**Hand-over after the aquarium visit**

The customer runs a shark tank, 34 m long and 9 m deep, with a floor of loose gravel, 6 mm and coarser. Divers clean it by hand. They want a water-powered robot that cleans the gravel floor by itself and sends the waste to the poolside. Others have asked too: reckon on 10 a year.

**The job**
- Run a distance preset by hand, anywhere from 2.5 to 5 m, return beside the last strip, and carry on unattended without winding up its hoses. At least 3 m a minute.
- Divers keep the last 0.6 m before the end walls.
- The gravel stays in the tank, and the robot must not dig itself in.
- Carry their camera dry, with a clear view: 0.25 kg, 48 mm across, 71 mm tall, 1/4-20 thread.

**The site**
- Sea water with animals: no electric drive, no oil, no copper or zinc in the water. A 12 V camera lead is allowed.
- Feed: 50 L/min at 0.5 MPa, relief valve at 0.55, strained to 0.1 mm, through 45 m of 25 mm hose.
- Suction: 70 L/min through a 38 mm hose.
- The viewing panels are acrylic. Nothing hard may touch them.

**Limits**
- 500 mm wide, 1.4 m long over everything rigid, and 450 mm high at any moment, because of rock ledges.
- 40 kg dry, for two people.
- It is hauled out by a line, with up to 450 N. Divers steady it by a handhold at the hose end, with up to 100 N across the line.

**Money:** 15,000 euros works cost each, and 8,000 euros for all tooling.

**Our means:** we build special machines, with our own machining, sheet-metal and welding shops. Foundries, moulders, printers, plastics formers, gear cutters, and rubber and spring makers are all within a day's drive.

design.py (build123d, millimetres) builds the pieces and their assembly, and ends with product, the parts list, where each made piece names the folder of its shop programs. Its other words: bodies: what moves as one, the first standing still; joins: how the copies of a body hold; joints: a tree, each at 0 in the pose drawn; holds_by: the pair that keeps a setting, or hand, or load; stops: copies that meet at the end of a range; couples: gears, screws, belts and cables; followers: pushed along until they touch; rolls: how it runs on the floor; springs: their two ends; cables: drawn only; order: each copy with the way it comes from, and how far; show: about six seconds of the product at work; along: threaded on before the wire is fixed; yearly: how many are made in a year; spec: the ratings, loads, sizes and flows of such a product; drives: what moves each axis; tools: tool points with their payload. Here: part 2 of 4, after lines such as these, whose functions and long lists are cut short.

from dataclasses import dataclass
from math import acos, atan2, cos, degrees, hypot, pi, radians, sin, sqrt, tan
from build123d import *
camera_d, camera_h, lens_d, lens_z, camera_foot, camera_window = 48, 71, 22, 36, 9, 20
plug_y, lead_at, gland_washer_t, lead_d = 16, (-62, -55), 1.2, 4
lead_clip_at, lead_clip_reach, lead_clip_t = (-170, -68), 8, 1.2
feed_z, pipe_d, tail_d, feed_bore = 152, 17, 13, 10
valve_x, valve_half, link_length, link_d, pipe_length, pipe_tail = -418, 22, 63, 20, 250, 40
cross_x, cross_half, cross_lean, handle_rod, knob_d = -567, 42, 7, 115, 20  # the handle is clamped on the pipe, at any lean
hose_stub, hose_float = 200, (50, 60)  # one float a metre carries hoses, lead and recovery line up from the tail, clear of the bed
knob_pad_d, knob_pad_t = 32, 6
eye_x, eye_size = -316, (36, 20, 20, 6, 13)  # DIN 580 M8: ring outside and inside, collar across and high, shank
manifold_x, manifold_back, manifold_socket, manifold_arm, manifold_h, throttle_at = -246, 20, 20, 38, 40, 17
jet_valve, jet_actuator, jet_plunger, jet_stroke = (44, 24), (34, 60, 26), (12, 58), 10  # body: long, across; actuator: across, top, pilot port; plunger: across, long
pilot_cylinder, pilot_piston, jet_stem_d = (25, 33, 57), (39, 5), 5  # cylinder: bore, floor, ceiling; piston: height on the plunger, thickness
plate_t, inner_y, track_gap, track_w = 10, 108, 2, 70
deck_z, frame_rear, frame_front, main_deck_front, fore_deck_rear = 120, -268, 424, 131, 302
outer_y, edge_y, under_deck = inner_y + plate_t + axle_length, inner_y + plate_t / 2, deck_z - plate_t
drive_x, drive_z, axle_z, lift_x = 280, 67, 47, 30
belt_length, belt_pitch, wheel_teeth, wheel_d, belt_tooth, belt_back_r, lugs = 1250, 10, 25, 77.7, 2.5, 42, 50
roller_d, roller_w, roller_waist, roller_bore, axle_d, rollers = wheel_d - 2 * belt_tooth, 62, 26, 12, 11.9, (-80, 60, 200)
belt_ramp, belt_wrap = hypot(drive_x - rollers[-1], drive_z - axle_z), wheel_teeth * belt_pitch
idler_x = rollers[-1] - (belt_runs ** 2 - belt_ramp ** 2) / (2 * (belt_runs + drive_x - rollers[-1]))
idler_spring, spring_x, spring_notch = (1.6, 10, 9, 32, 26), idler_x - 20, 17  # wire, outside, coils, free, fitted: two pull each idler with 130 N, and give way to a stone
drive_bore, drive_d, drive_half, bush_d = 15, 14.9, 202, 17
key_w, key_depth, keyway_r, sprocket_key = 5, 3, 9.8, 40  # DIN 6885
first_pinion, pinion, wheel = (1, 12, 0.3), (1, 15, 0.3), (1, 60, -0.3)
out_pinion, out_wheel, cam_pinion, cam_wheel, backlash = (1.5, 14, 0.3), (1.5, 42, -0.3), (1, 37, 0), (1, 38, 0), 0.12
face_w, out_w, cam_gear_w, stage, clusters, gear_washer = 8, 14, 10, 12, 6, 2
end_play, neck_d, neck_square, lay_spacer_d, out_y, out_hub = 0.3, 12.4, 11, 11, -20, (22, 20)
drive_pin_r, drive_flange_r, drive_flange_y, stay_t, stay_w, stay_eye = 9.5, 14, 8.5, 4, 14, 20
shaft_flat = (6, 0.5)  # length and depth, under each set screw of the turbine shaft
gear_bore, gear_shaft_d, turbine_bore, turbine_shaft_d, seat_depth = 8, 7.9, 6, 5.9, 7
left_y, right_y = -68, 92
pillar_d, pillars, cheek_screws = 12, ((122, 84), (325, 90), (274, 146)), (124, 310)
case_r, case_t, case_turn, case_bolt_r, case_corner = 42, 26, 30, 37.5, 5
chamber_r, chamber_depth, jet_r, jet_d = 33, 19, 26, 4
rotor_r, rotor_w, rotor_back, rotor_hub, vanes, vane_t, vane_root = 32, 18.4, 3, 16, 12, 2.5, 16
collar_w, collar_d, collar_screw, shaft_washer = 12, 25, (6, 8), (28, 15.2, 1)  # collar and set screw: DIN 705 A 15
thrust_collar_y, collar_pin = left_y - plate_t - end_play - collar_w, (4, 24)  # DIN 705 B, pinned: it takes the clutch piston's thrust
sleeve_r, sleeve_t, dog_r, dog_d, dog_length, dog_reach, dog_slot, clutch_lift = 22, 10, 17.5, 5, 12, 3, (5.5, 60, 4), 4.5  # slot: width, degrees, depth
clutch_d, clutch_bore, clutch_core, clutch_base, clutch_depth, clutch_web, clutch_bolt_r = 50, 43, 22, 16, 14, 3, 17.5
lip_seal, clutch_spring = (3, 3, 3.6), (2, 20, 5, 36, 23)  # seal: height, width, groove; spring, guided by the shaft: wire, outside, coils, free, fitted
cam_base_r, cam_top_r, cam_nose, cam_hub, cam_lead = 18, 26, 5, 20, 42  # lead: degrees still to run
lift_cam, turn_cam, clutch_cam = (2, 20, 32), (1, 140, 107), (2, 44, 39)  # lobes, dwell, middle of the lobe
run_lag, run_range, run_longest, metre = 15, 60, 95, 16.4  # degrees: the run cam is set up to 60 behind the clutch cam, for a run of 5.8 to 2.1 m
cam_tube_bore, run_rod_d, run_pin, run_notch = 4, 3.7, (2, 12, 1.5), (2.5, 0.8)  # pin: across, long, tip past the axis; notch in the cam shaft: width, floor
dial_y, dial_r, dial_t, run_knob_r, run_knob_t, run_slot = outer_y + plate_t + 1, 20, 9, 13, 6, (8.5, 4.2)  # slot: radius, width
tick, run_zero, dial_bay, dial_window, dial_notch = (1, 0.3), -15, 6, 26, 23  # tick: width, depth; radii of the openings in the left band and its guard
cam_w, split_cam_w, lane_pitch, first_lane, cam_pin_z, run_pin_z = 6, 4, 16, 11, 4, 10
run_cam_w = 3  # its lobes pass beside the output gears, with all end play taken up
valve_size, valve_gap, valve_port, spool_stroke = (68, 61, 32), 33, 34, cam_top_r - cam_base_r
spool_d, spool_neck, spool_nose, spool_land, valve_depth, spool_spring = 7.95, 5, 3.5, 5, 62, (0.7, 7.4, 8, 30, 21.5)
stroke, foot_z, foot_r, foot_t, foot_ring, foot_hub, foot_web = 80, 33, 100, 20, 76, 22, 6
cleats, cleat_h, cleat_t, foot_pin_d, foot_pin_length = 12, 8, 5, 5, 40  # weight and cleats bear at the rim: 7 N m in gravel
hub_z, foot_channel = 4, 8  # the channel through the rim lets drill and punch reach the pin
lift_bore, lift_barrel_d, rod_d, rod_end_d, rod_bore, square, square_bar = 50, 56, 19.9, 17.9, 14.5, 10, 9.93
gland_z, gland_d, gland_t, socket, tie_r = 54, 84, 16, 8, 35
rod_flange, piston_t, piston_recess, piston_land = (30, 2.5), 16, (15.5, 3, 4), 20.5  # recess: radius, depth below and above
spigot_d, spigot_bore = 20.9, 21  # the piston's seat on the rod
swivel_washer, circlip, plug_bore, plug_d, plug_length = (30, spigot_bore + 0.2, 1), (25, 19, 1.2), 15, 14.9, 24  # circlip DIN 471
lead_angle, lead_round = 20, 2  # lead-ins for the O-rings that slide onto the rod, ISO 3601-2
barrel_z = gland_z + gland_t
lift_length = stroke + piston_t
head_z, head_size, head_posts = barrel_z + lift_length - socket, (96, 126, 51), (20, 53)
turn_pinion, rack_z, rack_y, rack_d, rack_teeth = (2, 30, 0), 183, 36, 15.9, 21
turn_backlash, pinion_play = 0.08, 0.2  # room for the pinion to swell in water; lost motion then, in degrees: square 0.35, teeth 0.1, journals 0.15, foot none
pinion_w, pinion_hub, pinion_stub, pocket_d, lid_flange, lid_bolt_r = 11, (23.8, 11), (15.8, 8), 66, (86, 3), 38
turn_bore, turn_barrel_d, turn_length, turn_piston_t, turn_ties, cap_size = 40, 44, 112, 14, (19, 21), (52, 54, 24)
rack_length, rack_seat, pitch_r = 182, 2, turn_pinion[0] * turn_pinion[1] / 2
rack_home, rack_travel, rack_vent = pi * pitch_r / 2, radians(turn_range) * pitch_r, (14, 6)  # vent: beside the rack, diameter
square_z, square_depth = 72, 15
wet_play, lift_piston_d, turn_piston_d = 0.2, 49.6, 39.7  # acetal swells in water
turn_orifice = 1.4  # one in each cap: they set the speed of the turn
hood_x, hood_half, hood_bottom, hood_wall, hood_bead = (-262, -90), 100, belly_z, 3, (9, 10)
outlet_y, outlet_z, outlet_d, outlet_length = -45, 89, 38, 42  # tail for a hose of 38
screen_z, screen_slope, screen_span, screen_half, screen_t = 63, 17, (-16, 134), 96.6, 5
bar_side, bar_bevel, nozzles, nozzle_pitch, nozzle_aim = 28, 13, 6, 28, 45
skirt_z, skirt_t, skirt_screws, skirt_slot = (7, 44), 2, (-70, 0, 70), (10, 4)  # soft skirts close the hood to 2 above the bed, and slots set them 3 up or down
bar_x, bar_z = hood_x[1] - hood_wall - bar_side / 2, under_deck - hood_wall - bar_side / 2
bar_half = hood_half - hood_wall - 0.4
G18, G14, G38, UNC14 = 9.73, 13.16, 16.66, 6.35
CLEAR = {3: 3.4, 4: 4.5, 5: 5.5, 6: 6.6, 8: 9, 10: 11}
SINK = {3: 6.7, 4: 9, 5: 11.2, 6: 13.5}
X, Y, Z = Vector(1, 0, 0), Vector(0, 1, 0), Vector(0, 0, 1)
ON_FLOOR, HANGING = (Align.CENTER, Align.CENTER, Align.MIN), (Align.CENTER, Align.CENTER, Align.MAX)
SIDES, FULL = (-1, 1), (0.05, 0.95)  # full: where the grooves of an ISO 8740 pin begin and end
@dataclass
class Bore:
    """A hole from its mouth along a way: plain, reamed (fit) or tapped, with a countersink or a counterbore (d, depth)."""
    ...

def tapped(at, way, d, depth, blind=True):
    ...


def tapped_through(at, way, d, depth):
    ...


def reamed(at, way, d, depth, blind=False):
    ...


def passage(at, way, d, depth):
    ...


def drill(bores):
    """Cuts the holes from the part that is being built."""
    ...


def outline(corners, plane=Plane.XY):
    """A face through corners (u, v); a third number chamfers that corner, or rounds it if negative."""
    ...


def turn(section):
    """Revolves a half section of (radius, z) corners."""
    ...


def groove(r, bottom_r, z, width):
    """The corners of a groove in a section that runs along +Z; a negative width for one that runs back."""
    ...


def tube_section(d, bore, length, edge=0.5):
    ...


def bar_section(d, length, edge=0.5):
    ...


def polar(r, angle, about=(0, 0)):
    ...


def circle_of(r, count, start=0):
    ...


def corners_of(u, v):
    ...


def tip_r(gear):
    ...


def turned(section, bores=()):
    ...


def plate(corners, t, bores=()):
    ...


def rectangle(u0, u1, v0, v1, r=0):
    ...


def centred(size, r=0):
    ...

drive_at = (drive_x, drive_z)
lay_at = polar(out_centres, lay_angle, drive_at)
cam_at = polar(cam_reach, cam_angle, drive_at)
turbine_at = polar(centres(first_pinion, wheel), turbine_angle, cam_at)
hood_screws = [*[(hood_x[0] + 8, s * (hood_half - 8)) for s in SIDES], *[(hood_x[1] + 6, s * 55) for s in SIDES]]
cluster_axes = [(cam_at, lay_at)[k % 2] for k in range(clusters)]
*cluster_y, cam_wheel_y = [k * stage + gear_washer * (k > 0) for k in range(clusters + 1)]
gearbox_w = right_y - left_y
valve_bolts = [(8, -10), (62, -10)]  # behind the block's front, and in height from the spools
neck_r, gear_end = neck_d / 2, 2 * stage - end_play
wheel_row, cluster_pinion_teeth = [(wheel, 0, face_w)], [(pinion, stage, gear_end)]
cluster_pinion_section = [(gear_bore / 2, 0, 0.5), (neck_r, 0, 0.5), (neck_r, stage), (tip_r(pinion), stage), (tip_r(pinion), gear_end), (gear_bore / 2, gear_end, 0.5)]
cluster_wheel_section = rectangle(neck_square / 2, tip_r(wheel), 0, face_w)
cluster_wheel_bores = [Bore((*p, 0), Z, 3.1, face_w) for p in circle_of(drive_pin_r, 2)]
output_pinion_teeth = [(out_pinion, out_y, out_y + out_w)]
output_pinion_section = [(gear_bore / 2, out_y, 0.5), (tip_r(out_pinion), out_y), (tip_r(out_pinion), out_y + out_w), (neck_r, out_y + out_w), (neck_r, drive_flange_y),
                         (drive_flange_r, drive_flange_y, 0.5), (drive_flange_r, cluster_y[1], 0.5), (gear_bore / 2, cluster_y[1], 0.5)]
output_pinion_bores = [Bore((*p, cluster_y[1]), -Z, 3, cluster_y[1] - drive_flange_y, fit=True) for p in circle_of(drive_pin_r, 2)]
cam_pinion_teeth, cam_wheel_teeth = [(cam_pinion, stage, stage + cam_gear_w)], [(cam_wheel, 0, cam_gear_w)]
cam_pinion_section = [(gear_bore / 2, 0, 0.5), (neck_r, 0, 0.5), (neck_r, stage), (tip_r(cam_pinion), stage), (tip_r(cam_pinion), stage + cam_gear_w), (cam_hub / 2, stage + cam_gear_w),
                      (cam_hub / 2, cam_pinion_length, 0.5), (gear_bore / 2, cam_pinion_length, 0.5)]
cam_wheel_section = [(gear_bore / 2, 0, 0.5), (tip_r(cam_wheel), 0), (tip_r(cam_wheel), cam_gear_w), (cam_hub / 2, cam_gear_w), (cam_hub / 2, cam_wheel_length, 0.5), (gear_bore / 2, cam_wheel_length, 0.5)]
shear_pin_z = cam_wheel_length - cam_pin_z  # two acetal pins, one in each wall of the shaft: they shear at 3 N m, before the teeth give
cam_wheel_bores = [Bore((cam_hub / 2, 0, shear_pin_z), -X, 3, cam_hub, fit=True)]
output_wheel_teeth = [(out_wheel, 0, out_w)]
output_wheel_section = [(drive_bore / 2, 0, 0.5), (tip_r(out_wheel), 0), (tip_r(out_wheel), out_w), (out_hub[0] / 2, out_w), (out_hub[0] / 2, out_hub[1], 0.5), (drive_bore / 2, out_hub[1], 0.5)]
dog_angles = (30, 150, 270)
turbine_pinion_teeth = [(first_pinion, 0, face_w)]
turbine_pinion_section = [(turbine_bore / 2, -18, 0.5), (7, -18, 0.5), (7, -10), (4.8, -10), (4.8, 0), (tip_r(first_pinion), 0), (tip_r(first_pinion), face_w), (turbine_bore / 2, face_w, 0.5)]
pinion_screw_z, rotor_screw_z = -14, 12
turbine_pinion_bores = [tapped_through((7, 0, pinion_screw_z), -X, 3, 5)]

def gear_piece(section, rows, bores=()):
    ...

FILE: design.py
def squared_pinion(section, rows):
    with BuildPart() as gear:
        add(gear_piece(section, rows))
        with PolarLocations(neck_square / 2, 4):
            Box(neck_r, neck_d, face_w, align=(Align.MIN, Align.CENTER, Align.MIN), mode=Mode.SUBTRACT)
    return gear.part


def make_cluster_pinion():
    return squared_pinion(cluster_pinion_section, cluster_pinion_teeth)


def make_cam_pinion():
    return squared_pinion(cam_pinion_section, cam_pinion_teeth)


def make_cluster_wheel():
    with BuildPart() as gear:
        add(gear_piece(cluster_wheel_section, wheel_row, cluster_wheel_bores))
        Box(neck_square + 0.1, neck_square + 0.1, face_w, align=ON_FLOOR, mode=Mode.SUBTRACT)
    return gear.part


def make_output_pinion():
    return gear_piece(output_pinion_section, output_pinion_teeth, output_pinion_bores)


def make_cam_wheel():
    return gear_piece(cam_wheel_section, cam_wheel_teeth, cam_wheel_bores)


def make_output_wheel():
    """The dogs drop into arc slots before the load comes on."""
    with BuildPart() as gear:
        add(gear_piece(output_wheel_section, output_wheel_teeth))
        with BuildSketch():
            for angle in dog_angles:
                SlotArc(CenterArc((0, 0), dog_r, angle, dog_slot[1], mode=Mode.PRIVATE), dog_slot[0])
        extrude(amount=dog_slot[2], mode=Mode.SUBTRACT)
    return gear.part


def make_turbine_pinion():
    return gear_piece(turbine_pinion_section, turbine_pinion_teeth, turbine_pinion_bores)


shaft_y, shaft_length = left_y - seat_depth + 0.25, gearbox_w + 2 * seat_depth - 0.5
turbine_y = left_y - plate_t
turbine_shaft_y = turbine_y - end_play - rotor_w
turbine_shaft_length = shaft_y + shaft_length - turbine_shaft_y
lay_pin_section, turbine_shaft_section = bar_section(gear_shaft_d, shaft_length), bar_section(turbine_shaft_d, turbine_shaft_length)
turbine_flats = (rotor_screw_z, pinion_screw_z - turbine_shaft_y)
stay_y = out_y - end_play - stay_t
stay_eyes = [(0, 0), *[(x - lay_at[0], z - lay_at[1]) for x, z in pillars[1:]]]
stay_bores = [reamed((0, 0, stay_t), -Z, gear_bore, stay_t), *[Bore((*p, stay_t), -Z, pillar_d + 0.2, stay_t) for p in stay_eyes[1:]]]
lay_spacer_section = tube_section(lay_spacer_d, gear_bore, stay_y - left_y - 2 * end_play, 0.4)


def make_lay_pin():
    return turned(lay_pin_section)


def make_turbine_shaft():
    with BuildPart() as shaft:
        turn(turbine_shaft_section)
        with Locations(*[(turbine_shaft_d / 2, 0, z) for z in turbine_flats]):
            Box(2 * shaft_flat[1], turbine_bore, shaft_flat[0], mode=Mode.SUBTRACT)
    return shaft.part


def make_lay_stay():
    """Ties the middle of the lay pin to two pillars."""
    with BuildPart() as stay:
        with BuildSketch() as plan:
            for eye in stay_eyes[1:]:
                SlotCenterPoint(Vector(eye) / 2, eye, stay_w)
            with Locations(*stay_eyes):
                Circle(stay_eye / 2)
            offset(amount=3.5)
            offset(amount=-3.5)
        extrude(amount=stay_t)
        drill(stay_bores)
    return stay.part


def make_lay_spacer():
    return turned(lay_spacer_section)


case_inlet = tapped((-case_r, -jet_r, chamber_depth / 2 + 1), X, G14, 10)
case_screw_bores = [Bore((*p, case_t), -Z, CLEAR[4], case_t, sink=SINK[4]) for p in circle_of(case_bolt_r, 4, 45 + case_turn)]
case_flat, case_top = case_r - 1, 90 + case_turn
case_plug = tapped_through((*polar(case_flat, case_top), 8), -Vector(polar(1, case_top)), G18, case_flat - chamber_r + 1)  # from above, a key reaches the rotor and its screw
case_bores = [case_inlet, Bore(case_inlet.at, X, jet_d, case_r - 16), case_plug, *case_screw_bores]
vane_top = rotor_w - 0.5
rotor_section = [(0, 0), (rotor_r, 0), (rotor_r, vane_top), (rotor_hub / 2, vane_top), (rotor_hub / 2, rotor_w), (0, rotor_w)]
rotor_bores = [reamed((0, 0, rotor_w), -Z, turbine_bore, rotor_w), tapped_through((rotor_hub / 2, 0, rotor_screw_z), -X, 3, 6)]


def make_turbine_case():
    with BuildPart() as case:
        with BuildSketch():
            Circle(case_r)
            add(outline([(-case_r, 0), (-case_r, -case_r, -case_corner), (0, -case_r), (0, 0)]))
            with PolarLocations(case_flat, 1, case_top):
                Rectangle(case_r, case_r, align=(Align.MIN, Align.CENTER), mode=Mode.SUBTRACT)
        extrude(amount=case_t)
        Cylinder(chamber_r, chamber_depth, align=ON_FLOOR, mode=Mode.SUBTRACT)
        drill(case_bores)
    return case.part


def make_turbine_rotor():
    with BuildPart() as rotor:
        turn(rotor_section)
        with BuildSketch(Plane.XY.offset(rotor_back)):
            Circle(rotor_r + 1)
            Circle(rotor_hub / 2, mode=Mode.SUBTRACT)
            with PolarLocations(vane_root, vanes, 180 / vanes):
                Rectangle(rotor_r, vane_t, align=(Align.MIN, Align.CENTER), mode=Mode.SUBTRACT)
        extrude(amount=rotor_w, mode=Mode.SUBTRACT)
        drill(rotor_bores)
    return rotor.part


sleeve_section = tube_section(2 * sleeve_r, drive_bore, sleeve_t)
sleeve_bores = [*[Bore((*polar(dog_r, a), sleeve_t), -Z, dog_d, sleeve_t, fit=True) for a in dog_angles], Bore((sleeve_r, 0, sleeve_t / 2), -X, dog_d, 2 * sleeve_r, fit=True)]
clutch_length, clutch_flat, clutch_mid = clutch_base + clutch_depth, clutch_d / 2 - 1, (clutch_bore + clutch_core) / 4
clutch_section = tube_section(clutch_d, drive_bore + 0.6, clutch_length)
clutch_port = tapped((clutch_flat, 0, clutch_base / 2), -X, G18, 8)
clutch_bores = [clutch_port, passage((clutch_mid, 0, clutch_base), -Z, 3, clutch_base / 2), *[tapped((*p, 0), Z, 4, 11.5) for p in circle_of(clutch_bolt_r, 3, 60)]]
clutch_piston_y, clutch_seal_z = left_y + clutch_base + 0.5, 4.5
cup_top, cup_floor = out_y - clutch_piston_y, out_y - sleeve_t - clutch_lift - clutch_piston_y  # the cup's floor stops on the sleeve, and so brakes the tracks
ring_in, ring_out = clutch_core / 2 + wet_play / 2, clutch_bore / 2 - wet_play / 2
clutch_piston_section = [(ring_in, 0, 0.5), (ring_out, 0, 0.5), *groove(ring_out, clutch_bore / 2 - lip_seal[0], clutch_seal_z, lip_seal[2]), (ring_out, cup_floor - clutch_web), (clutch_d / 2, cup_floor - clutch_web),
                         (clutch_d / 2, cup_top, 0.3), (sleeve_r + 0.5, cup_top, 0.3), (sleeve_r + 0.5, cup_floor), (ring_in, cup_floor), *groove(ring_in, clutch_core / 2 + lip_seal[0], clutch_seal_z, -lip_seal[2])]


def make_clutch_sleeve():
    return turned(sleeve_section, sleeve_bores)


def make_clutch_cylinder():
    with BuildPart() as cylinder:
        turn(clutch_section)
        with BuildSketch(Plane.XY.offset(clutch_base)):
            Circle(clutch_bore / 2)
            Circle(clutch_core / 2, mode=Mode.SUBTRACT)
        extrude(amount=clutch_depth, mode=Mode.SUBTRACT)
        chamfer([e for e in cylinder.edges().group_by(Axis.Z)[-1] if clutch_core / 2 - 0.1 < e.radius < clutch_bore / 2 + 0.1], 0.5)
        extrude(outline(rectangle(clutch_flat, clutch_d, -clutch_d, clutch_d)), clutch_base, mode=Mode.SUBTRACT)
        drill(clutch_bores)
    return cylinder.part


def make_clutch_piston():
    return turned(clutch_piston_section)


def heading(a, b):
    """The angle about +Y, from +X, under which the axis a sees the axis b."""
    return degrees(atan2(a[1] - b[1], b[0] - a[0]))


def meshed(gear, at, spin, mate, mate_at):
    """How far a gear is turned to mesh with a turned one."""
    line = heading(at, mate_at)
    return (line + 180 + 180 / mate[1] - (spin - line) * gear[1] / mate[1]) % (360 / mate[1])


drive_spin = -90
lay_spin = meshed(out_wheel, drive_at, drive_spin, out_pinion, lay_at)
cluster_spins = [meshed(wheel, lay_at, lay_spin, pinion, cam_at), lay_spin]
for driver, follower in zip(cluster_axes[1:], cluster_axes[2:]):
    cluster_spins.append(meshed(pinion, driver, cluster_spins[-1], wheel, follower))
turbine_spin = meshed(wheel, cam_at, cluster_spins[0], first_pinion, turbine_at) - 120
cam_spin = meshed(cam_pinion, lay_at, cluster_spins[-1], cam_wheel, cam_at)

# Lift, turn and clutch cam lie hub first in a row, and pins fix their timing. The run cam faces the clutch cam and shares its spool.
spool_y = [left_y + first_lane + k * lane_pitch for k in range(3)]
cam_y = [left_y + end_play, spool_y[0] + cam_w / 2, spool_y[1] + cam_w / 2, spool_y[2]]
cam_lengths, run_cam_length = [b - a for a, b in zip(cam_y, cam_y[1:])], -end_play - cam_y[3]
cam_spins = [180 - cam_lead - middle for _, _, middle in (lift_cam, turn_cam, clutch_cam)]
cam_bores = [[reamed((0, 0, 0), Z, gear_bore, length), Bore((*polar(cam_hub / 2, cam_spin - spin), cam_pin_z), -Vector(polar(1, cam_spin - spin)), 3, cam_hub, fit=True)] for length, spin in zip(cam_lengths, cam_spins)]
cam_shaft_bores = [Bore((-gear_shaft_d / 2, 0, y - shaft_y), X, 3, gear_shaft_d, fit=True) for y in (*[y + cam_pin_z for y in cam_y[:3]], cam_wheel_y + shear_pin_z)]

# The cam shaft is a tube, and runs on through the left track to the dial. A rod inside it joins the run cam to a knob, which a screw clamps on the dial.
run_pin_y, run_knob_y, dial_spin = -end_play - run_pin_z, dial_y + dial_t, 270 - cam_lead
cam_shaft_length, run_rod_y = run_knob_y - 0.5 - shaft_y, run_pin_y - 6
run_rod_length = run_knob_y + run_knob_t - run_rod_y
cam_shaft_section = [(cam_tube_bore / 2, 0), (gear_shaft_d / 2, 0, 0.5), (gear_shaft_d / 2, cam_shaft_length, 0.5), (cam_tube_bore / 2, cam_shaft_length)]
cam_shaft_flats = [(run_pin_y - shaft_y, run_notch[0], run_notch[1]), (dial_y + dial_t / 2 - shaft_y, shaft_flat[0], gear_shaft_d / 2 - shaft_flat[1])]  # on -X: place, width, floor
run_cam_spin, run_rod_spin, run_knob_spin = (spin - run_lag for spin in (cam_spins[2], cam_spin + 180 + run_range / 2, dial_spin + run_zero))
run_pin_way, knob_pin_way, dial_screw_way = (Vector(polar(1, angle)) for angle in (run_cam_spin - run_rod_spin, 90, cam_spin + 180 - dial_spin))
run_cam_bores = [reamed((0, 0, 0), Z, gear_bore, run_cam_length), Bore(tuple(run_pin_way * cam_hub / 2 + Z * run_pin_z), -run_pin_way, run_pin[0], cam_hub / 2, fit=True)]
run_rod_section = bar_section(run_rod_d, run_rod_length, 0.3)
run_rod_bores = [Bore(tuple(way * run_rod_d / 2 + Z * (y - run_rod_y)), -way, run_pin[0], run_rod_d, fit=True)
                 for way, y in ((X, run_pin_y), (Vector(polar(1, run_knob_spin + 90 - run_rod_spin)), run_knob_y + run_knob_t / 2))]
run_knob_section = tube_section(2 * run_knob_r, run_rod_d + 0.1, run_knob_t)
run_knob_bores = [Bore(tuple(knob_pin_way * run_knob_r + Z * run_knob_t / 2), -knob_pin_way, run_pin[0] + 0.5, run_knob_r - run_pin[1] / 2),
                  Bore(tuple(knob_pin_way * run_pin[1] / 2 + Z * run_knob_t / 2), -knob_pin_way, run_pin[0], run_knob_r + run_pin[1] / 2, fit=True)]
run_knob_ticks = [(0, run_knob_r - 6, run_knob_r + 1)]  # angle, from, to
dial_section, dial_screw_r = tube_section(2 * dial_r, gear_bore, dial_t), 14
dial_bores = [tapped_through((*polar(run_slot[0], 180 + run_zero - run_range / 2), dial_t), -Z, 4, dial_t), Bore(tuple(dial_screw_way * dial_r + Z * dial_t / 2), -dial_screw_way, CLEAR[4], dial_r - dial_screw_r),
              tapped_through(tuple(dial_screw_way * dial_screw_r + Z * dial_t / 2), -dial_screw_way, 4, dial_screw_r - gear_bore / 2 + 1)]
# At the pointer: a long tick where a right turn begins, two where a left one does, and a short one for each metre still to run. At the knob: runs of 2.5 to 5.5 m, by halves.
dial_ticks = [*[(angle, run_knob_r + 1.5, dial_r + 1) for angle in (0, 180, 172)], *[(half + k * metre, dial_r - 2.5, dial_r + 1) for half in (0, 180) for k in range(1, 6)],
              *[(run_zero - run_longest + k * metre / 2, run_knob_r + 0.5, run_knob_r + (3, 2)[k % 2]) for k in range(5, 12)]]


def engrave(ticks, z):
    with BuildSketch(Plane.XY.offset(z)) as marks:
        for angle, start, end in ticks:
            with PolarLocations((start + end) / 2, 1, angle):
                SlotCenterToCenter(end - start, tick[0])
    extrude(marks.sketch, -tick[1], mode=Mode.SUBTRACT)


def make_cam_shaft():
    with BuildPart() as shaft:
        turn(cam_shaft_section)
        for z, width, floor in cam_shaft_flats:
            with Locations((-floor, 0, z)):
                Box(gear_bore, gear_bore, width, align=(Align.MAX, Align.CENTER, Align.CENTER), mode=Mode.SUBTRACT)
        drill(cam_shaft_bores)
    return shaft.part


def make_run_rod():
    return turned(run_rod_section, run_rod_bores)


def make_dial():
    with BuildPart() as dial:
        turn(dial_section)
        engrave(dial_ticks, dial_t)
        drill(dial_bores)
    return dial.part


def make_run_knob():
    with BuildPart() as knob:
        turn(run_knob_section)
        with BuildSketch():
            SlotArc(CenterArc((0, 0), run_slot[0], 180 - run_range / 2, run_range, mode=Mode.PRIVATE), run_slot[1])
        extrude(amount=run_knob_t, mode=Mode.SUBTRACT)
        engrave(run_knob_ticks, run_knob_t)
        drill(run_knob_bores)
    return knob.part


def tangent_cam(lobes, dwell, width, length, bores):
    """A disc at the far end of a hub; the middle of a lobe lies on +X."""
    flank = dwell / 2 + degrees(acos((cam_base_r - cam_nose) / (cam_top_r - cam_nose)))
    with BuildPart() as cam:
        Cylinder(cam_hub / 2, length, align=ON_FLOOR)
        with BuildSketch(Plane.XY.offset(length - width)):
            with BuildLine():
                for middle in range(0, 360, 360 // lobes):
                    CenterArc((0, 0), cam_top_r, middle - dwell / 2, dwell)
                    CenterArc((0, 0), cam_base_r, middle + flank, 360 / lobes - 2 * flank)
                    for side in SIDES:
                        nose = polar(cam_top_r - cam_nose, middle + side * dwell / 2)
                        CenterArc(nose, cam_nose, middle + side * dwell / 2, side * (flank - dwell / 2))
                        Line(polar(cam_nose, middle + side * flank, nose), polar(cam_base_r, middle + side * flank))
            make_face()
        extrude(amount=width, dir=Z)
        drill(bores)
    return cam.part


def make_valve_cam():
    return tangent_cam(*lift_cam[:2], cam_w, cam_lengths[0], cam_bores[0])


def make_turn_cam():
    return tangent_cam(*turn_cam[:2], cam_w, cam_lengths[1], cam_bores[1])


def make_clutch_cam():
    return tangent_cam(*clutch_cam[:2], split_cam_w, cam_lengths[2], cam_bores[2])


def make_run_cam():
    """Prolongs the clutch cam's lobes. It is loose on the cam shaft, and pinned to the run rod through a notch."""
    return tangent_cam(*clutch_cam[:2], run_cam_w, run_cam_length, run_cam_bores)


# The valve block's x runs from its front, away from the cams. Each spool joins the middle port to one cylinder port and vents the other;
# the clutch spool feeds either the clutch cylinder or the pilot of the jet valve, so the jets blow only while the tracks run.
valve_lanes, valve_top = [left_y - y for y in spool_y], valve_size[2] / 2
valve_feed = tapped((valve_port, -valve_size[1], 0), Y, G18, 8)
valve_ports = [tapped((valve_port + s * spool_stroke, y, valve_top), -Z, G18, 7.5) for y in valve_lanes for s in SIDES if s > 0 or y != valve_lanes[2]]
pilot_port = tapped((valve_port - spool_stroke, valve_lanes[2], valve_top), -Z, G18, 7.5)
valve_bores = [valve_feed, *valve_ports, pilot_port, Bore(valve_feed.at, Y, 4, valve_size[1] + valve_lanes[0]), *[Bore(b.at, -Z, 3, valve_top) for b in (*valve_ports, pilot_port)],
               *[Bore((valve_port + s * (2 * spool_stroke + 1), y, -valve_top), Z, 3, valve_top) for y in valve_lanes for s in SIDES],
               *[tapped((s, 0, h), -Y, 5, 11.5) for s, h in valve_bolts], *[reamed((0, y, 0), X, gear_bore, valve_depth, blind=True) for y in valve_lanes]]
spool_lands = [valve_gap - cam_base_r + valve_port - spool_stroke / 2 + s * spool_stroke for s in SIDES]
spool_end = spool_lands[1] + spool_land / 2
spool_section = [(0, 0), (spool_d / 2, 0, -spool_nose), *groove(spool_d / 2, spool_neck / 2, spool_lands[0] - spool_land / 2 - 5.5, 11), *groove(spool_d / 2, spool_neck / 2, sum(spool_lands) / 2, 2 * spool_stroke - spool_land),
                 (spool_d / 2, spool_end), (spool_neck / 2, spool_end), (spool_neck / 2, spool_end + 6, 0.5), (0, spool_end + 6)]


def make_valve_block():
    with BuildPart() as block:
        Box(*valve_size, align=(Align.MIN, Align.MAX, Align.CENTER))
        drill(valve_bores)
    return block.part


def make_spool():
    return turned(spool_section)


# ---------------------------------------------------------------- lift and turn
thin_seal, thick_seal = (2, 1.65, 2.7), (2.5, 2.05, 3.4)  # O-rings: cord, depth and width of the groove
screw_seal = (10.4, 1.2)  # recess for the O-ring round a rack screw
foot_ceiling = foot_t - foot_web
foot_section = [(rod_end_d / 2 + 0.05, hub_z), (foot_hub, hub_z), (foot_hub, foot_ceiling), (foot_ring, foot_ceiling), (foot_ring, 0), (foot_r, 0, 2), (foot_r, foot_t, -5), (rod_end_d / 2 + 0.05, foot_t, 0.5)]
foot_bores = [Bore((foot_hub, 0, foot_ceiling - foot_pin_d / 2 - 1), -X, foot_pin_d, 2 * foot_hub, fit=True)]  # the pin is grooved from end to end, and grips hub, rod and plug


def make_foot():
    with BuildPart() as foot:
        turn(foot_section)
        with BuildSketch():
            Circle(foot_r + 1)
            Circle(foot_hub + 1, mode=Mode.SUBTRACT)
            with PolarLocations(foot_r, cleats, 180 / cleats):
                Rectangle(foot_r, cleat_t, mode=Mode.SUBTRACT)
        extrude(amount=cleat_h, mode=Mode.SUBTRACT)
        with PolarLocations(foot_r, 2):
            Box(foot_r, foot_channel, foot_ceiling, align=ON_FLOOR, mode=Mode.SUBTRACT)
        drill(foot_bores)
    return foot.part


# The rod swivels in the piston between two washers. The piston alone meets the stops, so neither they nor its seal rub in a turn.
foot_pin_z, rod_z, piston_z = foot_z + foot_bores[0].at[2], foot_z + hub_z, barrel_z + stroke
washer_z = [piston_z + piston_recess[1] - 0.2 - swivel_washer[2], piston_z + piston_t - piston_recess[2]]
rod_seat, rod_under, clip_z = foot_z + foot_t - rod_z, washer_z[1] + swivel_washer[2] - rod_z, washer_z[0] - circlip[2] - rod_z
rod_top, square_hold = rod_under + rod_flange[1], 14
spigot_z = washer_z[0] + swivel_washer[2] - rod_z


def lead_in(foot_d, z, d):
    """The corners of a cone that rises along +Z from one diameter to another, rounded at its crest."""
    return [(foot_d / 2, z), (d / 2, z + (d - foot_d) / 2 / tan(radians(lead_angle)), -lead_round)]


def rod_corners(stock=0):
    """The seals come on from the foot's end. The piston's seat is wider than the rod, so that its seal passes the circlip's groove untouched."""
    d, seat_d = rod_d + stock, spigot_d + stock
    return [(0, 0), (rod_end_d / 2, 0, 0.5), *lead_in(rod_end_d, rod_seat, d), *groove(d / 2, circlip[1] / 2, clip_z + circlip[2] / 2 - 0.05, circlip[2] + 0.1), *lead_in(d, spigot_z, seat_d),
            (seat_d / 2, rod_under), (rod_flange[0] / 2, rod_under, 0.3), (rod_flange[0] / 2, rod_top, 0.3), (0, rod_top)]


rod_section = rod_corners()
rod_bores = [passage((0, 0, 0), Z, rod_bore, rod_top - square_hold), Bore((0, 0, rod_top), -Z, square + 0.5, square_hold), reamed((0, 0, 0), Z, plug_bore, plug_length + 2, blind=True),
             Bore((rod_end_d / 2, 0, foot_pin_z - rod_z), -X, foot_pin_d, rod_end_d, fit=True)]
rod_plug_section = bar_section(plug_d, plug_length)  # bonded in with epoxy, so that the rod's end is solid steel
rod_plug_bores = [Bore((plug_d / 2, 0, foot_pin_z - rod_z), -X, foot_pin_d, plug_d, fit=True)]
piston_seal_z, swivel_seal_z = 8.5, 7.5
lift_piston_section = [(piston_recess[0], 0), (piston_land, 0), (piston_land, 1), (lift_piston_d / 2, 1, 0.5), *groove(lift_piston_d / 2, lift_bore / 2 - thick_seal[1], piston_seal_z, thick_seal[2]), (lift_piston_d / 2, piston_t, 0.5),
                       (piston_recess[0], piston_t), (piston_recess[0], piston_t - piston_recess[2]), (spigot_bore / 2, piston_t - piston_recess[2], 0.5),
                       *groove(spigot_bore / 2, spigot_d / 2 + thin_seal[1], swivel_seal_z, -thin_seal[2]), (spigot_bore / 2, piston_recess[1], 0.5), (piston_recess[0], piston_recess[1])]
barrel_skin, barrel_end = 0.5, socket + 1  # the ends of the drawn tube are turned to fit their seats
lift_barrel_section, turn_barrel_section = ([(bore / 2, 0, 0.8), (d / 2, 0, 0.8), *groove(d / 2, d / 2 + barrel_skin, length / 2, length - 2 * barrel_end), (d / 2, length, 0.8), (bore / 2, length, 0.8)]
                                            for d, bore, length in ((lift_barrel_d, lift_bore, lift_length), (turn_barrel_d, turn_bore, turn_length)))
rod_seals, lift_ties = (3.7, 11), circle_of(tie_r, 4, 45)  # scraper and seal, above the gland's underside
gland_section = [(gland_d / 2, 0, 1), (gland_d / 2, gland_t + socket, 1), (lift_barrel_d / 2 + 0.05, gland_t + socket, 0.5),
                 *groove(lift_barrel_d / 2 + 0.05, lift_barrel_d / 2 + thin_seal[1], gland_t + socket / 2, -thin_seal[2]), (lift_barrel_d / 2 + 0.05, gland_t), (10, gland_t, 0.5),
                 *[c for z in rod_seals[::-1] for c in groove(10, rod_d / 2 + thick_seal[1], z, -thick_seal[2])], (10, 0, 0.5)]
gland_flat = gland_d / 2 - 1  # the fitting seals on a flat
gland_port = tapped((0, -gland_flat, gland_t / 2), Y, G18, 8)
gland_ties = [Bore((*p, 0), Z, CLEAR[5], gland_t + socket, recess=(9, 5.5)) for p in lift_ties]
gland_bores = [gland_port, passage(gland_port.at, Y, 4, gland_flat - 20.5), passage((0, -23, gland_t), -Z, 3, gland_t / 2), *gland_ties]


def make_lift_rod():
    with BuildPart() as rod:
        turn(rod_section)
        with Locations((0, 0, rod_top)):
            Box(square, square, square_hold, align=HANGING, mode=Mode.SUBTRACT)
        drill(rod_bores)
    return rod.part


def make_rod_plug():
    return turned(rod_plug_section, rod_plug_bores)


def make_lift_piston():
    return turned(lift_piston_section)


def make_lift_barrel():
    return turned(lift_barrel_section)


def make_turn_barrel():
    return turned(turn_barrel_section)


def make_lift_gland():
    with BuildPart() as gland:
        turn(gland_section)
        extrude(outline(rectangle(-gland_d / 2, gland_d / 2, -gland_d / 2, -gland_flat)), gland_t, mode=Mode.SUBTRACT)
        drill(gland_bores)
    return gland.part


def cut_socket(place, d, sealed=True):
    """The seat for a barrel's end, with its O-ring groove; the mouth is the place's origin and opens to its +Z."""
    with Locations(place):
        Cylinder(d / 2 + 0.05, socket, align=HANGING, mode=Mode.SUBTRACT)
        Cone(d / 2 + 0.05, d / 2 + 0.55, 0.5, align=HANGING, mode=Mode.SUBTRACT)
        if sealed:
            with Locations((0, 0, -socket / 2)):
                Cylinder(d / 2 + thin_seal[1], thin_seal[2], mode=Mode.SUBTRACT)


# The head closes the lift cylinder, houses pinion and rack, and carries both turn barrels. A vent joins the rooms behind their pistons to each other and to the tank.
rack_h, head_relief = rack_z - head_z, (42, 1)
pocket_z = rack_h - pinion_w / 2 - 0.5
head_port = tapped((0, -head_size[1] / 2, socket + 5.5), Y, G18, 8)
head_bores = [head_port, passage(head_port.at, Y, 4, head_size[1] / 2 - 15.5), passage((0, -18, socket + head_relief[1]), Z, 3, 4.5),
              *[tapped((*p, 0), Z, 5, 13) for p in lift_ties], *[tapped((*p, 0), Z, 6, 14) for p in corners_of(*head_posts)],
              *[tapped((*p, head_size[2] - lid_flange[1]), -Z, 4, 10.5) for p in circle_of(lid_bolt_r, 4, 45)],
              *[tapped((s * head_size[0] / 2, rack_y + v, rack_h + u), -s * X, 5, 12) for s in SIDES for u, v in corners_of(*turn_ties)],
              *[Bore((s * (head_size[0] / 2 - socket), rack_y + rack_vent[0], rack_h), -s * X, rack_vent[1], head_size[0] / 2 - socket) for s in SIDES],
              Bore((0, head_size[1] / 2, rack_h), -Y, 4, head_size[1] / 2 - rack_y - rack_vent[0]),
              Bore((head_size[0] / 2 - socket, rack_y, rack_h), -X, rack_d + 0.1, head_size[0] - 2 * socket, fit=True),
              Bore((0, 0, pocket_z), -Z, pinion_hub[0] + pinion_play, pocket_z - socket - head_relief[1], fit=True, sink=pinion_hub[0] + pinion_play + 1)]


def make_turn_head():
    with BuildPart() as head:
        Box(*head_size, align=ON_FLOOR)
        cut_socket(Plane((0, 0, 0), z_dir=-Z), lift_barrel_d)
        Cylinder(head_relief[0] / 2, socket + head_relief[1], align=ON_FLOOR, mode=Mode.SUBTRACT)
        for s in SIDES:
            cut_socket(Plane((s * head_size[0] / 2, rack_y, rack_h), z_dir=s * X), turn_barrel_d, sealed=False)
        with Locations((0, 0, head_size[2])):
            Cylinder(pocket_d / 2, head_size[2] - pocket_z, align=HANGING, mode=Mode.SUBTRACT)
            Cylinder(lid_flange[0] / 2, lid_flange[1], align=HANGING, mode=Mode.SUBTRACT)
        drill(head_bores)
    return head.part


head_post_section = tube_section(14, CLEAR[6], head_z - deck_z)
lid_z = rack_z + pinion_w / 2 + 1
lid_h = head_z + head_size[2] - lid_z
lid_section = [((pinion_stub[0] + pinion_play) / 2, 0, 0.5), (pocket_d / 2 - 0.05, 0, 2), (pocket_d / 2 - 0.05, lid_h - lid_flange[1]), (lid_flange[0] / 2 - 0.25, lid_h - lid_flange[1]), (lid_flange[0] / 2 - 0.25, lid_h, 0.5), ((pinion_stub[0] + pinion_play) / 2, lid_h, 0.5)]
lid_bores = [Bore((*p, lid_h), -Z, CLEAR[4], lid_flange[1], sink=SINK[4]) for p in circle_of(lid_bolt_r, 4, 45)]
pinion_z, pinion_top = rack_z - pinion_w / 2 - pinion_hub[1], pinion_hub[1] + pinion_w
pinion_seal_z, square_pin_z = 7.5, 3
turn_pinion_teeth = [(turn_pinion, pinion_hub[1], pinion_top, turn_backlash)]
turn_pinion_section = [(0, 0), (pinion_hub[0] / 2, 0, 0.5), *groove(pinion_hub[0] / 2, (pinion_hub[0] + pinion_play) / 2 - thin_seal[1], pinion_seal_z, thin_seal[2]), (pinion_hub[0] / 2, pinion_hub[1]), (tip_r(turn_pinion), pinion_hub[1]),
                       (tip_r(turn_pinion), pinion_top), (pinion_stub[0] / 2, pinion_top), (pinion_stub[0] / 2, pinion_top + pinion_stub[1], 0.5), (0, pinion_top + pinion_stub[1])]
turn_pinion_bores = [passage((0, 0, 0), Z, square + 0.3, square_depth + 3), Bore((pinion_hub[0] / 2, 0, square_pin_z), -X, 3, pinion_hub[0], fit=True)]
square_length = pinion_z + square_depth - 0.5 - square_z
square_bores = [Bore((square_bar / 2, 0, pinion_z + square_pin_z - square_z), -X, 3, square_bar, fit=True)]
rack_section = [(r, z - rack_length / 2, *edge) for r, z, *edge in bar_section(rack_d, rack_length)]
rack_bores = [tapped((0, 0, s * rack_length / 2), -s * Z, 6, 10) for s in SIDES]
rack_line = rack_y - pitch_r
turn_piston_section = [(rack_d / 2 + 0.05, 0), (turn_piston_d / 2, 0, 0.5), *groove(turn_piston_d / 2, turn_bore / 2 - thick_seal[1], turn_piston_t / 2, thick_seal[2]), (turn_piston_d / 2, turn_piston_t, 0.5),
                       (0, turn_piston_t), (0, rack_seat + screw_seal[1]), (screw_seal[0] / 2, rack_seat + screw_seal[1]), (screw_seal[0] / 2, rack_seat), (rack_d / 2 + 0.05, rack_seat)]
turn_piston_bores = [Bore((0, 0, turn_piston_t), -Z, CLEAR[6], turn_piston_t, sink=SINK[6])]
cap_floor = cap_size[2] - socket
cap_port = tapped((0, -cap_size[1] / 2, cap_floor / 2), Y, G18, 8)
cap_ties = [Bore((*p, 0), Z, CLEAR[5], cap_size[2]) for p in corners_of(*turn_ties)]

cap_bores = [cap_port, passage(cap_port.at, Y, 4, 16), passage((0, -13, cap_floor), -Z, turn_orifice, cap_floor / 2), tapped_through((0, 0, 0), Z, 8, cap_floor), *cap_ties]


def make_head_post():
    return turned(head_post_section)


def make_head_lid():
    return turned(lid_section, lid_bores)


def make_turn_pinion():
    with BuildPart() as gear:
        add(gear_piece(turn_pinion_section, turn_pinion_teeth, turn_pinion_bores))
        Box(square, square, square_depth, align=ON_FLOOR, mode=Mode.SUBTRACT)
    return gear.part


def make_square_bar():
    return plate(centred((square_bar, square_bar)), square_length, square_bores)


def make_rack():
    """Round, with its teeth on -Y."""
    m = turn_pinion[0]
    gap = [(-rack_line + h, s * (pi * m / 4 + turn_backlash / 2 - h * tan(radians(20)))) for h, s in ((1.25 * m, -1), (1.25 * m, 1), (-1.2 * m, 1), (-1.2 * m, -1))]
    with BuildPart() as rack:
        turn(rack_section)
        with BuildSketch(Plane.YZ):
            with GridLocations(0, pi * m, 1, rack_teeth):
                add(outline(gap))
        extrude(amount=rack_d, both=True, mode=Mode.SUBTRACT)
        drill(rack_bores)
    return rack.part


def make_turn_piston():
    return turned(turn_piston_section, turn_piston_bores)


def make_barrel_cap():
    with BuildPart() as cap:
        extrude(outline(centred(cap_size, 3)), cap_size[2])
        cut_socket(Pos(0, 0, cap_size[2]), turn_barrel_d)
        drill(cap_bores)
    return cap.part


# ---------------------------------------------------------------- cleaning head
screen_plane = Plane((hood_x[0], 0, screen_z), x_dir=(cos(radians(screen_slope)), 0, sin(radians(screen_slope))), z_dir=(-sin(radians(screen_slope)), 0, cos(radians(screen_slope))))
screen_screw, skirt_screw_z = (-9, 45), hood_bottom + hood_bead[1] / 2
screen_rebate, mesh_t = rectangle(4, screen_span[1] - 4, -screen_half + 8, screen_half - 8, 4), 0.5
screen_windows = [rectangle(11, screen_span[1] - 11, y - 24, y + 24, 5) for y in (-56, 0, 56)]
screen_bores = [Bore((*screen_screw, screen_t), -Z, 4, screen_t)]
bevel_at = bar_bevel * sqrt(2) - bar_side / 2
jet_bar_outline = [(-bar_side / 2, -bevel_at), (-bevel_at, -bar_side / 2), (bar_side / 2, -bar_side / 2), (bar_side / 2, bar_side / 2), (-bar_side / 2, bar_side / 2)]
jet_way = -Vector(polar(1, nozzle_aim))
nozzle_seats = [tapped((*tuple(jet_way * bar_bevel)[:2], (k - (nozzles - 1) / 2) * nozzle_pitch), -jet_way, G18, bar_bevel - 2) for k in range(nozzles)]
jet_inlet = tapped((0, bar_side / 2, 0), -Y, G14, 11)
jet_bar_bores = [*[Bore((0, 0, s * bar_half), -s * Z, 7.5, bar_half) for s in SIDES], *[tapped((0, 0, s * bar_half), -s * Z, 10, 16) for s in SIDES], jet_inlet, *nozzle_seats]
hood_length, hood_mid = hood_x[1] - hood_x[0], sum(hood_x) / 2
skirt_holes = [(u, skirt_screw_z) for u in skirt_screws]


def make_hood():
    length, height, mid = hood_length, under_deck - hood_bottom, hood_mid
    slot = screen_t + 0.6
    with BuildPart() as hood:
        with Locations((mid, 0, hood_bottom)):
            Box(length, 2 * hood_half, height, align=ON_FLOOR)
            Box(length - 2 * hood_bead[0], 2 * (hood_half - hood_wall), hood_bead[1], align=ON_FLOOR, mode=Mode.SUBTRACT)
        with Locations((mid, 0, hood_bottom + hood_bead[1])):
            Box(length - 2 * hood_wall, 2 * (hood_half - hood_wall), height - hood_bead[1] - hood_wall, align=ON_FLOOR, mode=Mode.SUBTRACT)
        # Bosses for the side skirts' screws
        with Locations(*[(mid + u, s * (hood_half - hood_bead[0] / 2), hood_bottom) for u in skirt_screws for s in SIDES]):
            Box(hood_bead[1], *hood_bead, align=ON_FLOOR)
        # Rails, end stop and screw lug for the filter
        with Locations(screen_plane):
            with Locations(*[(3, s * (hood_half - 5), 0) for s in SIDES]):
                Box(screen_span[1] - 8, 6, slot + 5, align=(Align.MIN, Align.CENTER, Align.CENTER))
            with Locations((screen_span[1], 0, -screen_t / 2)):
                Box(3, 2 * hood_half - 2, 8, align=(Align.MIN, Align.CENTER, Align.MIN))
            with Locations((screen_screw[0] + 1.5, screen_screw[1], -screen_t / 2)):
                Box(13, 12, 9, align=HANGING)
            with Locations((-1.5, 0, 0)):
                Box(screen_span[1] + 1.5, 2 * (hood_half - hood_wall), slot, align=(Align.MIN, Align.CENTER, Align.CENTER), mode=Mode.SUBTRACT)
            with Locations((*screen_screw, -screen_t / 2)):
                Cylinder(1.4, 9, align=HANGING, mode=Mode.SUBTRACT)
        # Waste outlet, with a bead behind which the hose clamp sits
        with Locations(Plane((hood_x[0] + hood_wall, outlet_y, outlet_z), z_dir=-X)):
            Cylinder(outlet_d / 2, outlet_length + hood_wall, align=ON_FLOOR)
            with Locations((0, 0, outlet_length)):
                Torus(outlet_d / 2 - 0.9, 1.5)
            Cylinder(outlet_d / 2 - hood_wall, outlet_length + hood_wall, align=ON_FLOOR, mode=Mode.SUBTRACT)
        # Bosses for the tapping screws from the deck
        with Locations(*[(*p, under_deck) for p in hood_screws]):
            Box(13, 13, 14, align=HANGING)
            Cylinder(1.7, 11, align=HANGING, mode=Mode.SUBTRACT)
        drill([Bore((bar_x, 0, under_deck), -Z, 22, hood_wall), *[Bore((bar_x, s * hood_half, bar_z), -s * Y, CLEAR[10], hood_wall) for s in SIDES],
               *[Bore((x, y, z), -s * X, 2.8, hood_bead[0]) for x, s in zip(hood_x, SIDES) for y, z in skirt_holes],
               *[Bore((mid + u, s * hood_half, z), -s * Y, 2.8, hood_bead[0]) for s in SIDES for u, z in skirt_holes]])
    return hood.part


def make_filter_frame():
    with BuildPart() as frame:
        extrude(outline(rectangle(*screen_span, -screen_half, screen_half, 2)), screen_t)
        extrude(outline(screen_rebate), mesh_t, mode=Mode.SUBTRACT)  # underneath: suction seats the mesh
        for window in screen_windows:
            extrude(outline(window), screen_t, mode=Mode.SUBTRACT)
        drill(screen_bores)
    return frame.part


def make_jet_bar():
    with BuildPart() as bar:
        extrude(outline(jet_bar_outline), bar_half, both=True)
        drill(jet_bar_bores)
    return bar.part


def skirt(length):
    with BuildPart() as piece:
        with BuildSketch():
            add(outline(rectangle(-length / 2, length / 2, *skirt_z, 2)))
            with Locations(*skirt_holes):
                SlotOverall(*skirt_slot, rotation=90, mode=Mode.SUBTRACT)
        extrude(amount=skirt_t)
    return piece.part


def strip(length):
    return plate(rectangle(-length / 2, length / 2, hood_bottom, skirt_z[1], 2), skirt_t, [Bore((*p, 0), Z, 4, skirt_t) for p in skirt_holes])


def make_skirt():
    return skirt(2 * hood_half)


def make_side_skirt():
    return skirt(hood_length)


def make_skirt_strip():
    return strip(2 * hood_half)


def make_side_strip():
    return strip(hood_length - 4)


# ---------------------------------------------------------------- bought parts
def hex_socket(across, top, depth):
    with BuildSketch(Plane.XY.offset(top)) as sketch:
        RegularPolygon(across / 2, 6, major_radius=False)
    extrude(sketch.sketch, -depth, mode=Mode.SUBTRACT)


def hexagon(across, z, height):
    with BuildSketch(Plane.XY.offset(z)) as sketch:
        RegularPolygon(across / 2, 6, major_radius=False)
    extrude(sketch.sketch, height)


def screw(kind, d, length):
    """A screw of a standard series; the origin is on the face that bears, or on top if it has no such face."""
    shank = [(0, -length), (d / 2, -length, 0.1 * d)]
    with BuildPart() as piece:
        if kind == "ISO4762":
            r = {3: 5.5, 4: 7, 5: 8.5, 6: 10}[d] / 2
            turn([*shank, (d / 2, 0), (r, 0), (r, d, 0.1 * d), (0, d)])
            hex_socket(max(d - 1, 2.5), d, d / 2)
        elif kind in ("ISO7380", "ISO7045", "TAPPING"):
            across, h = {3: (5.6, 2.4), 3.5: (6.6, 2.9), 4: (7.6, 2.2), 4.2: (8, 3.5), 5: (9.5, 2.75), 6: (10.5, 3.3), UNC14: (11, 3.3), 10: (17.5, 5.5)}[d]
            turn([*shank, (d / 2, 0), (across / 2, 0), (across / 2, h, -0.8 * h), (0, h)])
            hex_socket(0.6 * d, h, h / 2)
        elif kind == "ISO10642":
            turn([*shank, (d / 2, -0.62 * d), (1.12 * d, 0), (0, 0)])
            hex_socket(0.6 * d, 0, 0.4 * d)
        elif kind == "ISO4017":
            turn([*shank, (d / 2, 0), (0, 0)])
            hexagon(13, 0, 5.3)
        else:
            turn([*shank, (d / 2, 0), (0, 0)])
            if kind == "ISO4026":
                hex_socket(d / 2, 0, 0.4 * d)
    return piece.part


captive_washer, seal_nuts = (18, 1.6), {8: (13, 6.5), 10: (17, 8)}  # nuts: across flats, height


def make_frame_screw():
    with BuildPart() as piece:
        add(Pos(0, 0, captive_washer[1]) * screw("ISO7380", 6, 20))
        Cylinder(captive_washer[0] / 2, captive_washer[1], align=ON_FLOOR)
    return piece.part


def nut(d, across, height):
    with BuildPart() as piece:
        hexagon(across, 0, height)
        Cylinder(d / 2, 2 * height, mode=Mode.SUBTRACT)
    return piece.part


def grooved_pin(d, length, start=1 / 3, end=2 / 3):
    # The three raised grooves, from start to end as shares of the length, are drawn as one low band
    r, a, b = d / 2, start * length, end * length
    return turned([(0, 0), (r, 0, d / 10), (r, a), (r + 0.04, a + 1), (r + 0.04, b - 1), (r, b), (r, length, d / 10), (0, length)])


def ring(d, bore, length):
    return turned([c[:2] for c in tube_section(d, bore, length)])


def o_ring(bore, cord):
    with BuildPart() as seal:
        Torus((bore + cord) / 2, cord / 2)
    return seal.part


def coil(wire, outside, coils, free, fitted):
    return ring(outside, outside - 2 * wire, fitted)


def make_clutch_spring():
    return coil(*clutch_spring)


def make_idler_spring():
    return coil(*idler_spring)


def make_spool_spring():
    return coil(*spool_spring)


def feather_key(length):
    with BuildPart() as key:
        with BuildSketch(Plane.YZ):
            SlotOverall(length, key_w, rotation=90)
        extrude(amount=key_w)
    return key.part


def make_circlip():
    with BuildPart() as clip:
        add(ring(*circlip))
        Box(circlip[0], 3, circlip[2], align=(Align.MIN, Align.CENTER, Align.MIN), mode=Mode.SUBTRACT)
    return clip.part


def make_bush():
    return turned([(drive_bore / 2, -plate_t), (bush_d / 2, -plate_t, 0.4), (bush_d / 2, 0), (11.5, 0), (11.5, 1), (drive_bore / 2, 1)])


collar_bore = tapped((-collar_d / 2, 0, collar_w / 2), X, collar_screw[0], 6, blind=False)
collar_pin_bore = Bore((collar_d / 2, 0, collar_w / 2), -X, collar_pin[0], collar_d, fit=True)


def make_collar():
    return turned(tube_section(collar_d, drive_bore, collar_w), [collar_bore])


def make_thrust_collar():
    return turned(tube_section(collar_d, drive_bore, collar_w), [collar_pin_bore])


# The belt runs round sprocket, front roller and idler. Each leg: the wheel's centre, the heading on to it, the degrees of wrap, and the straight after it.
belt_wheels = [Vector(drive_at), Vector(rollers[-1], axle_z), Vector(idler_x, axle_z)]
belt_straights = [b - a for a, b in zip(belt_wheels, belt_wheels[1:] + belt_wheels[:1])]
belt_headings = [degrees(atan2(run.Y, run.X)) for run in belt_straights]
belt_legs = [(at, belt_headings[k - 1], (belt_headings[k - 1] - belt_headings[k]) % 360, belt_straights[k].length) for k, at in enumerate(belt_wheels)]
belt_start = belt_headings[-1] * belt_wrap / 360  # from where the belt meets the sprocket to the sprocket's top
idler_spin = 90 + (belt_start - sum(wrap * belt_wrap / 360 + straight for _, _, wrap, straight in belt_legs[:2])) % belt_pitch * 360 / belt_wrap


def on_track(s):
    """The place for what lies s after the sprocket's top along the belt's pitch line; its +Y points outward."""
    s = (s + belt_start) % belt_length
    for at, way, wrap, straight in belt_legs:
        arc = wrap * belt_wrap / 360
        if s <= arc + straight:
            break
        s -= arc + straight
    return Pos(at) * Rot(0, 0, way - wrap * min(s / arc, 1)) * Pos(max(s - arc, 0), 0)


def belt_loop(r):
    """The face that a string round the three wheels encloses, at that radius."""
    with BuildSketch() as loop:
        with BuildLine():
            for (at, way, wrap, _), following in zip(belt_legs, belt_wheels[1:] + belt_wheels[:1]):
                CenterArc(at, r, way + 90, -wrap)
                Line(*[polar(r, way + 90 - wrap, tuple(centre)) for centre in (at, following)])
        make_face()
    face = loop.face()
    return face if face.normal_at().Z > 0 else -face


def make_track():
    r = wheel_d / 2
    tooth = outline([(-1.7, r - belt_tooth), (1.7, r - belt_tooth), (2.8, r + 0.5), (-2.8, r + 0.5)])
    lug = outline([(-5, belt_back_r - 1), (5, belt_back_r - 1), (3, axle_z), (-3, axle_z)])
    with BuildPart() as track:
        with BuildSketch():
            add(belt_loop(belt_back_r))
            add(belt_loop(r), mode=Mode.SUBTRACT)
            with Locations(*[on_track(s) for s in range(0, belt_length, belt_pitch)]):
                add(tooth)
            with Locations(*[on_track((k + 0.5) * belt_length / lugs) for k in range(lugs)]):
                add(lug)
        extrude(amount=track_w / 2, both=True)
    return track.part


small_reach, large_reach, elbow_rise, elbow_reach = 17, 22, feed_z - bar_z - bar_side / 2, 24


def make_small_fitting():
    with BuildPart() as fitting:
        turn([(0, -6), (G18 / 2, -6, 0.6), (G18 / 2, 0), (5.5, 0), (5.5, small_reach, 0.5), (0, small_reach)])
        hexagon(13, 0, 5)
        drill([Bore((0, 0, small_reach), -Z, 4, small_reach + 6, recess=(6.1, 12))])
    return fitting.part


def make_case_plug():
    with BuildPart() as plug:
        turn([(0, -8), (G18 / 2, -8, 0.6), (G18 / 2, 0), (7, 0), (7, 3, 0.5), (0, 3)])
        hex_socket(5, 3, 5)
    return plug.part


def make_large_fitting():
    return turned([(4.5, -8), (G14 / 2, -8, 0.8), (G14 / 2, 0), (9, 0), (9, large_reach, 1), (6.05, large_reach), (6.05, 4), (4.5, 4)])


def make_elbow():
    with BuildPart() as elbow:
        turn([(0, -8), (G14 / 2, -8, 0.8), (G14 / 2, 0), (9.5, 0), (9.5, elbow_rise + 10, 2), (0, elbow_rise + 10)])
        with Locations(Plane((0, 0, elbow_rise), z_dir=-X)):
            Cylinder(9, elbow_reach, align=ON_FLOOR)
        drill([Bore((0, 0, -8), Z, 9, elbow_rise + 13), Bore((-elbow_reach, 0, elbow_rise), X, 8, elbow_reach, recess=(12.1, 14))])
    return elbow.part


def make_nozzle():
    with BuildPart() as nozzle:
        turn([(0, -6), (G18 / 2, -6, 0.6), (G18 / 2, 0), (5, 0), (5, 4), (3, 10), (0, 10)])
        hexagon(12, 0, 4)
        drill([Bore((0, 0, -6), Z, 2, 16, recess=(6, 9))])
    return nozzle.part


def make_filter_mesh():
    return plate(rectangle(4.3, screen_span[1] - 4.3, -screen_half + 8.3, screen_half - 8.3, 4), mesh_t)


feed_pipe_length = manifold_x - manifold_back - valve_x - valve_half + 20


def make_feed_pipe():
    return turned([(6, 0), (G38 / 2, 0, 1), (G38 / 2, 12), (pipe_d / 2, 12), (pipe_d / 2, feed_pipe_length - 12), (G38 / 2, feed_pipe_length - 12), (G38 / 2, feed_pipe_length, 1), (6, feed_pipe_length)])


def make_hand_valve():
    """The flow runs along Z, from one thread to the other; the stem stands on +Y."""
    with BuildPart() as valve:
        turn([(0, -valve_half), (10, -valve_half), (10, -12), (12.5, -12, 2), (12.5, 12, 2), (10, 12), (10, valve_half), (0, valve_half)])
        for z in (-valve_half, valve_half - 8):
            hexagon(21, z, 8)
        with Locations(Plane.ZX):
            Cylinder(6, 15, align=ON_FLOOR)
        drill([*[Bore((0, 0, s * valve_half), -s * Z, feed_bore, valve_half, recess=(G38, 12)) for s in SIDES], Bore((0, 15, 0), -Y, 7, 7), Bore((0, 10.1, 0), -Y, 9.2, 2.2)])
    return valve.part


def make_valve_lever():
    with BuildPart() as lever:
        extrude(outline([(6, 15.2), (6, 19), (-10, 19), (-48, 23, -1.5), (-48, 19, -1.5), (-10, 15.2)], Plane.XZ), 5, both=True)
        with Locations((0, 0, 8)):
            Cylinder(3.5, 8, align=ON_FLOOR)
            Cylinder(4.5, 2, align=ON_FLOOR)
    return lever.part


def hose_clamp(d):
    with BuildPart() as clamp:
        add(ring(d + 1.6, d, 7))
        with Locations((0, -d / 2 - 2, 0)):
            Box(6, 3.2, 7, align=ON_FLOOR)
    return clamp.part


def make_lifting_eye():
    """The collar bears at z = 0, the shank points to -Z, and the ring lies in the plane XZ."""
    outside, inside, collar, high, shank = eye_size
    with BuildPart() as eye:
        turn([(0, -shank), (4, -shank, 0.8), (4, 0), (collar / 2, 0), (collar / 2, high, 2.5), (0, high)])
        with Locations(Plane((0, 0, outside / 2 + 0.5), z_dir=Y)):
            Torus((outside + inside) / 4, (outside - inside) / 4)
    return eye.part


jet_valve_outlet = Bore((jet_valve[0] / 2, 0, 0), -X, 8, jet_valve[0] + 8)
jet_pilot = Bore((0, 1 - jet_actuator[0] / 2, jet_actuator[2]), Y, G18, 7)


def make_jet_valve():
    """The flow runs along X, from a male to a female thread; the pilot's pressure holds the plunger up against its spring."""
    # The unit's own seals, and its spring above the piston, are left out
    (length, across), (d, top, pilot_z), (bore, floor, ceiling) = jet_valve, jet_actuator, pilot_cylinder
    with BuildPart() as valve:
        Box(length, across, across)
        with Locations(Plane((-length / 2, 0, 0), z_dir=-X)):
            Cylinder(G14 / 2, 8, align=ON_FLOOR)
        turn([(0, across / 2), (d / 2, across / 2), (d / 2, top, 2), (0, top)])
        extrude(outline(rectangle(-d / 2, d / 2, -d / 2, jet_pilot.at[1])), top, mode=Mode.SUBTRACT)
        drill([jet_valve_outlet, Bore(jet_valve_outlet.at, -X, G14, 10), jet_pilot, Bore((0, 0, top), -Z, jet_stem_d, top), Bore((0, 0, -5), Z, jet_plunger[0], 2 * jet_stroke + 2)])
        # Pilot cylinder, its feed from the port, and the vent of the spring's room
        drill([Bore((0, 0, floor), Z, bore, ceiling - floor), Bore(jet_pilot.at, Y, 3, 11.5), Bore((0, -bore / 4, floor), -Z, 2, floor - pilot_z), Bore((0, bore / 4, top), -Z, 2, top - ceiling)])
    return valve.part


def make_jet_plunger():
    (d, length), (z, t), stem_r = jet_plunger, pilot_piston, jet_stem_d / 2
    return turned([(0, 0), (d / 2, 0), (d / 2, jet_stroke + 2), (stem_r, jet_stroke + 2), *groove(stem_r, pilot_cylinder[0] / 2, z + t / 2, t), (stem_r, length, 0.5), (0, length)])


def make_lead_clip():
    """A P-clip: the screw stands on the origin, and the lead runs along X."""
    r = lead_d / 2 + lead_clip_t
    with BuildPart() as clip:
        with BuildSketch(Plane.YZ):
            with Locations((lead_clip_reach, r)):
                Circle(r)
            add(outline(rectangle(-5, lead_clip_reach, 0, 2 * lead_clip_t)))
            with Locations((lead_clip_reach, r)):
                Circle(lead_d / 2, mode=Mode.SUBTRACT)
        extrude(amount=5, both=True)
        drill([Bore((0, 0, 0), Z, CLEAR[4], 2 * lead_clip_t)])
    return clip.part


def make_hose_float():
    (d, length), bore = hose_float, 19.5
    return turned([(bore / 2, 0), (d / 2, 0, -12), (d / 2, length, -12), (bore / 2, length)])


def foam_sleeve(d, bore, length, room, depth):
    """It grips with its bore, behind the room for a clamp or a boss."""
    return turned([(room / 2, 0), (d / 2, 0, -3), (d / 2, length, -3), (bore / 2, length), (bore / 2, depth), (room / 2, depth)])


def make_knob_pad():
    """A foam cap over a handle knob; the origin is the ball's centre."""
    r, rim = knob_d / 2 + 0.1, -knob_d / 2 - 0.5
    return turned([(0, r + knob_pad_t), (knob_pad_d / 2, r + knob_pad_t, -10), (knob_pad_d / 2, rim, -2), (r, rim), (r, r, 1 - r), (0, r)])


def make_knob():
    with BuildPart() as knob:
        Sphere(knob_d / 2)
        drill([Bore((0, 0, -knob_d / 2), Z, 8, 12)])
    return knob.part


def make_cable_gland():
    with BuildPart() as gland:
        turn([(0, -8), (6, -8), (6, 5.5), (8.35, 5.5), (8.35, 22, -3), (0, 22)])
        hexagon(15, 0, 3.5)
        drill([Bore((0, 0, -8), Z, 4.2, 30)])
    return gland.part


def make_camera():
    r = camera_d / 2
    with BuildPart() as camera:
        turn([(0, 0), (r, 0), (r, camera_foot, 0.8), (r - 0.8, camera_foot), (r - 0.8, camera_h, -(r - 1.5)), (0, camera_h)])
        with Locations((0, -r, 1)):
            Box(camera_window, 9, camera_foot - 1, align=ON_FLOOR, mode=Mode.SUBTRACT)
        drill([Bore((s * r, 0, lens_z + 6), -s * X, 5, 2) for s in SIDES])
        drill([Bore((0, 0, 0), Z, UNC14, 8), Bore((0, -r, lens_z), Y, lens_d, 6), Bore((0, 5 - r, lens_z), Y, lens_d + 2, 1), Bore((0, -plug_y, 0), Z, 6, 5)])
    return camera.part
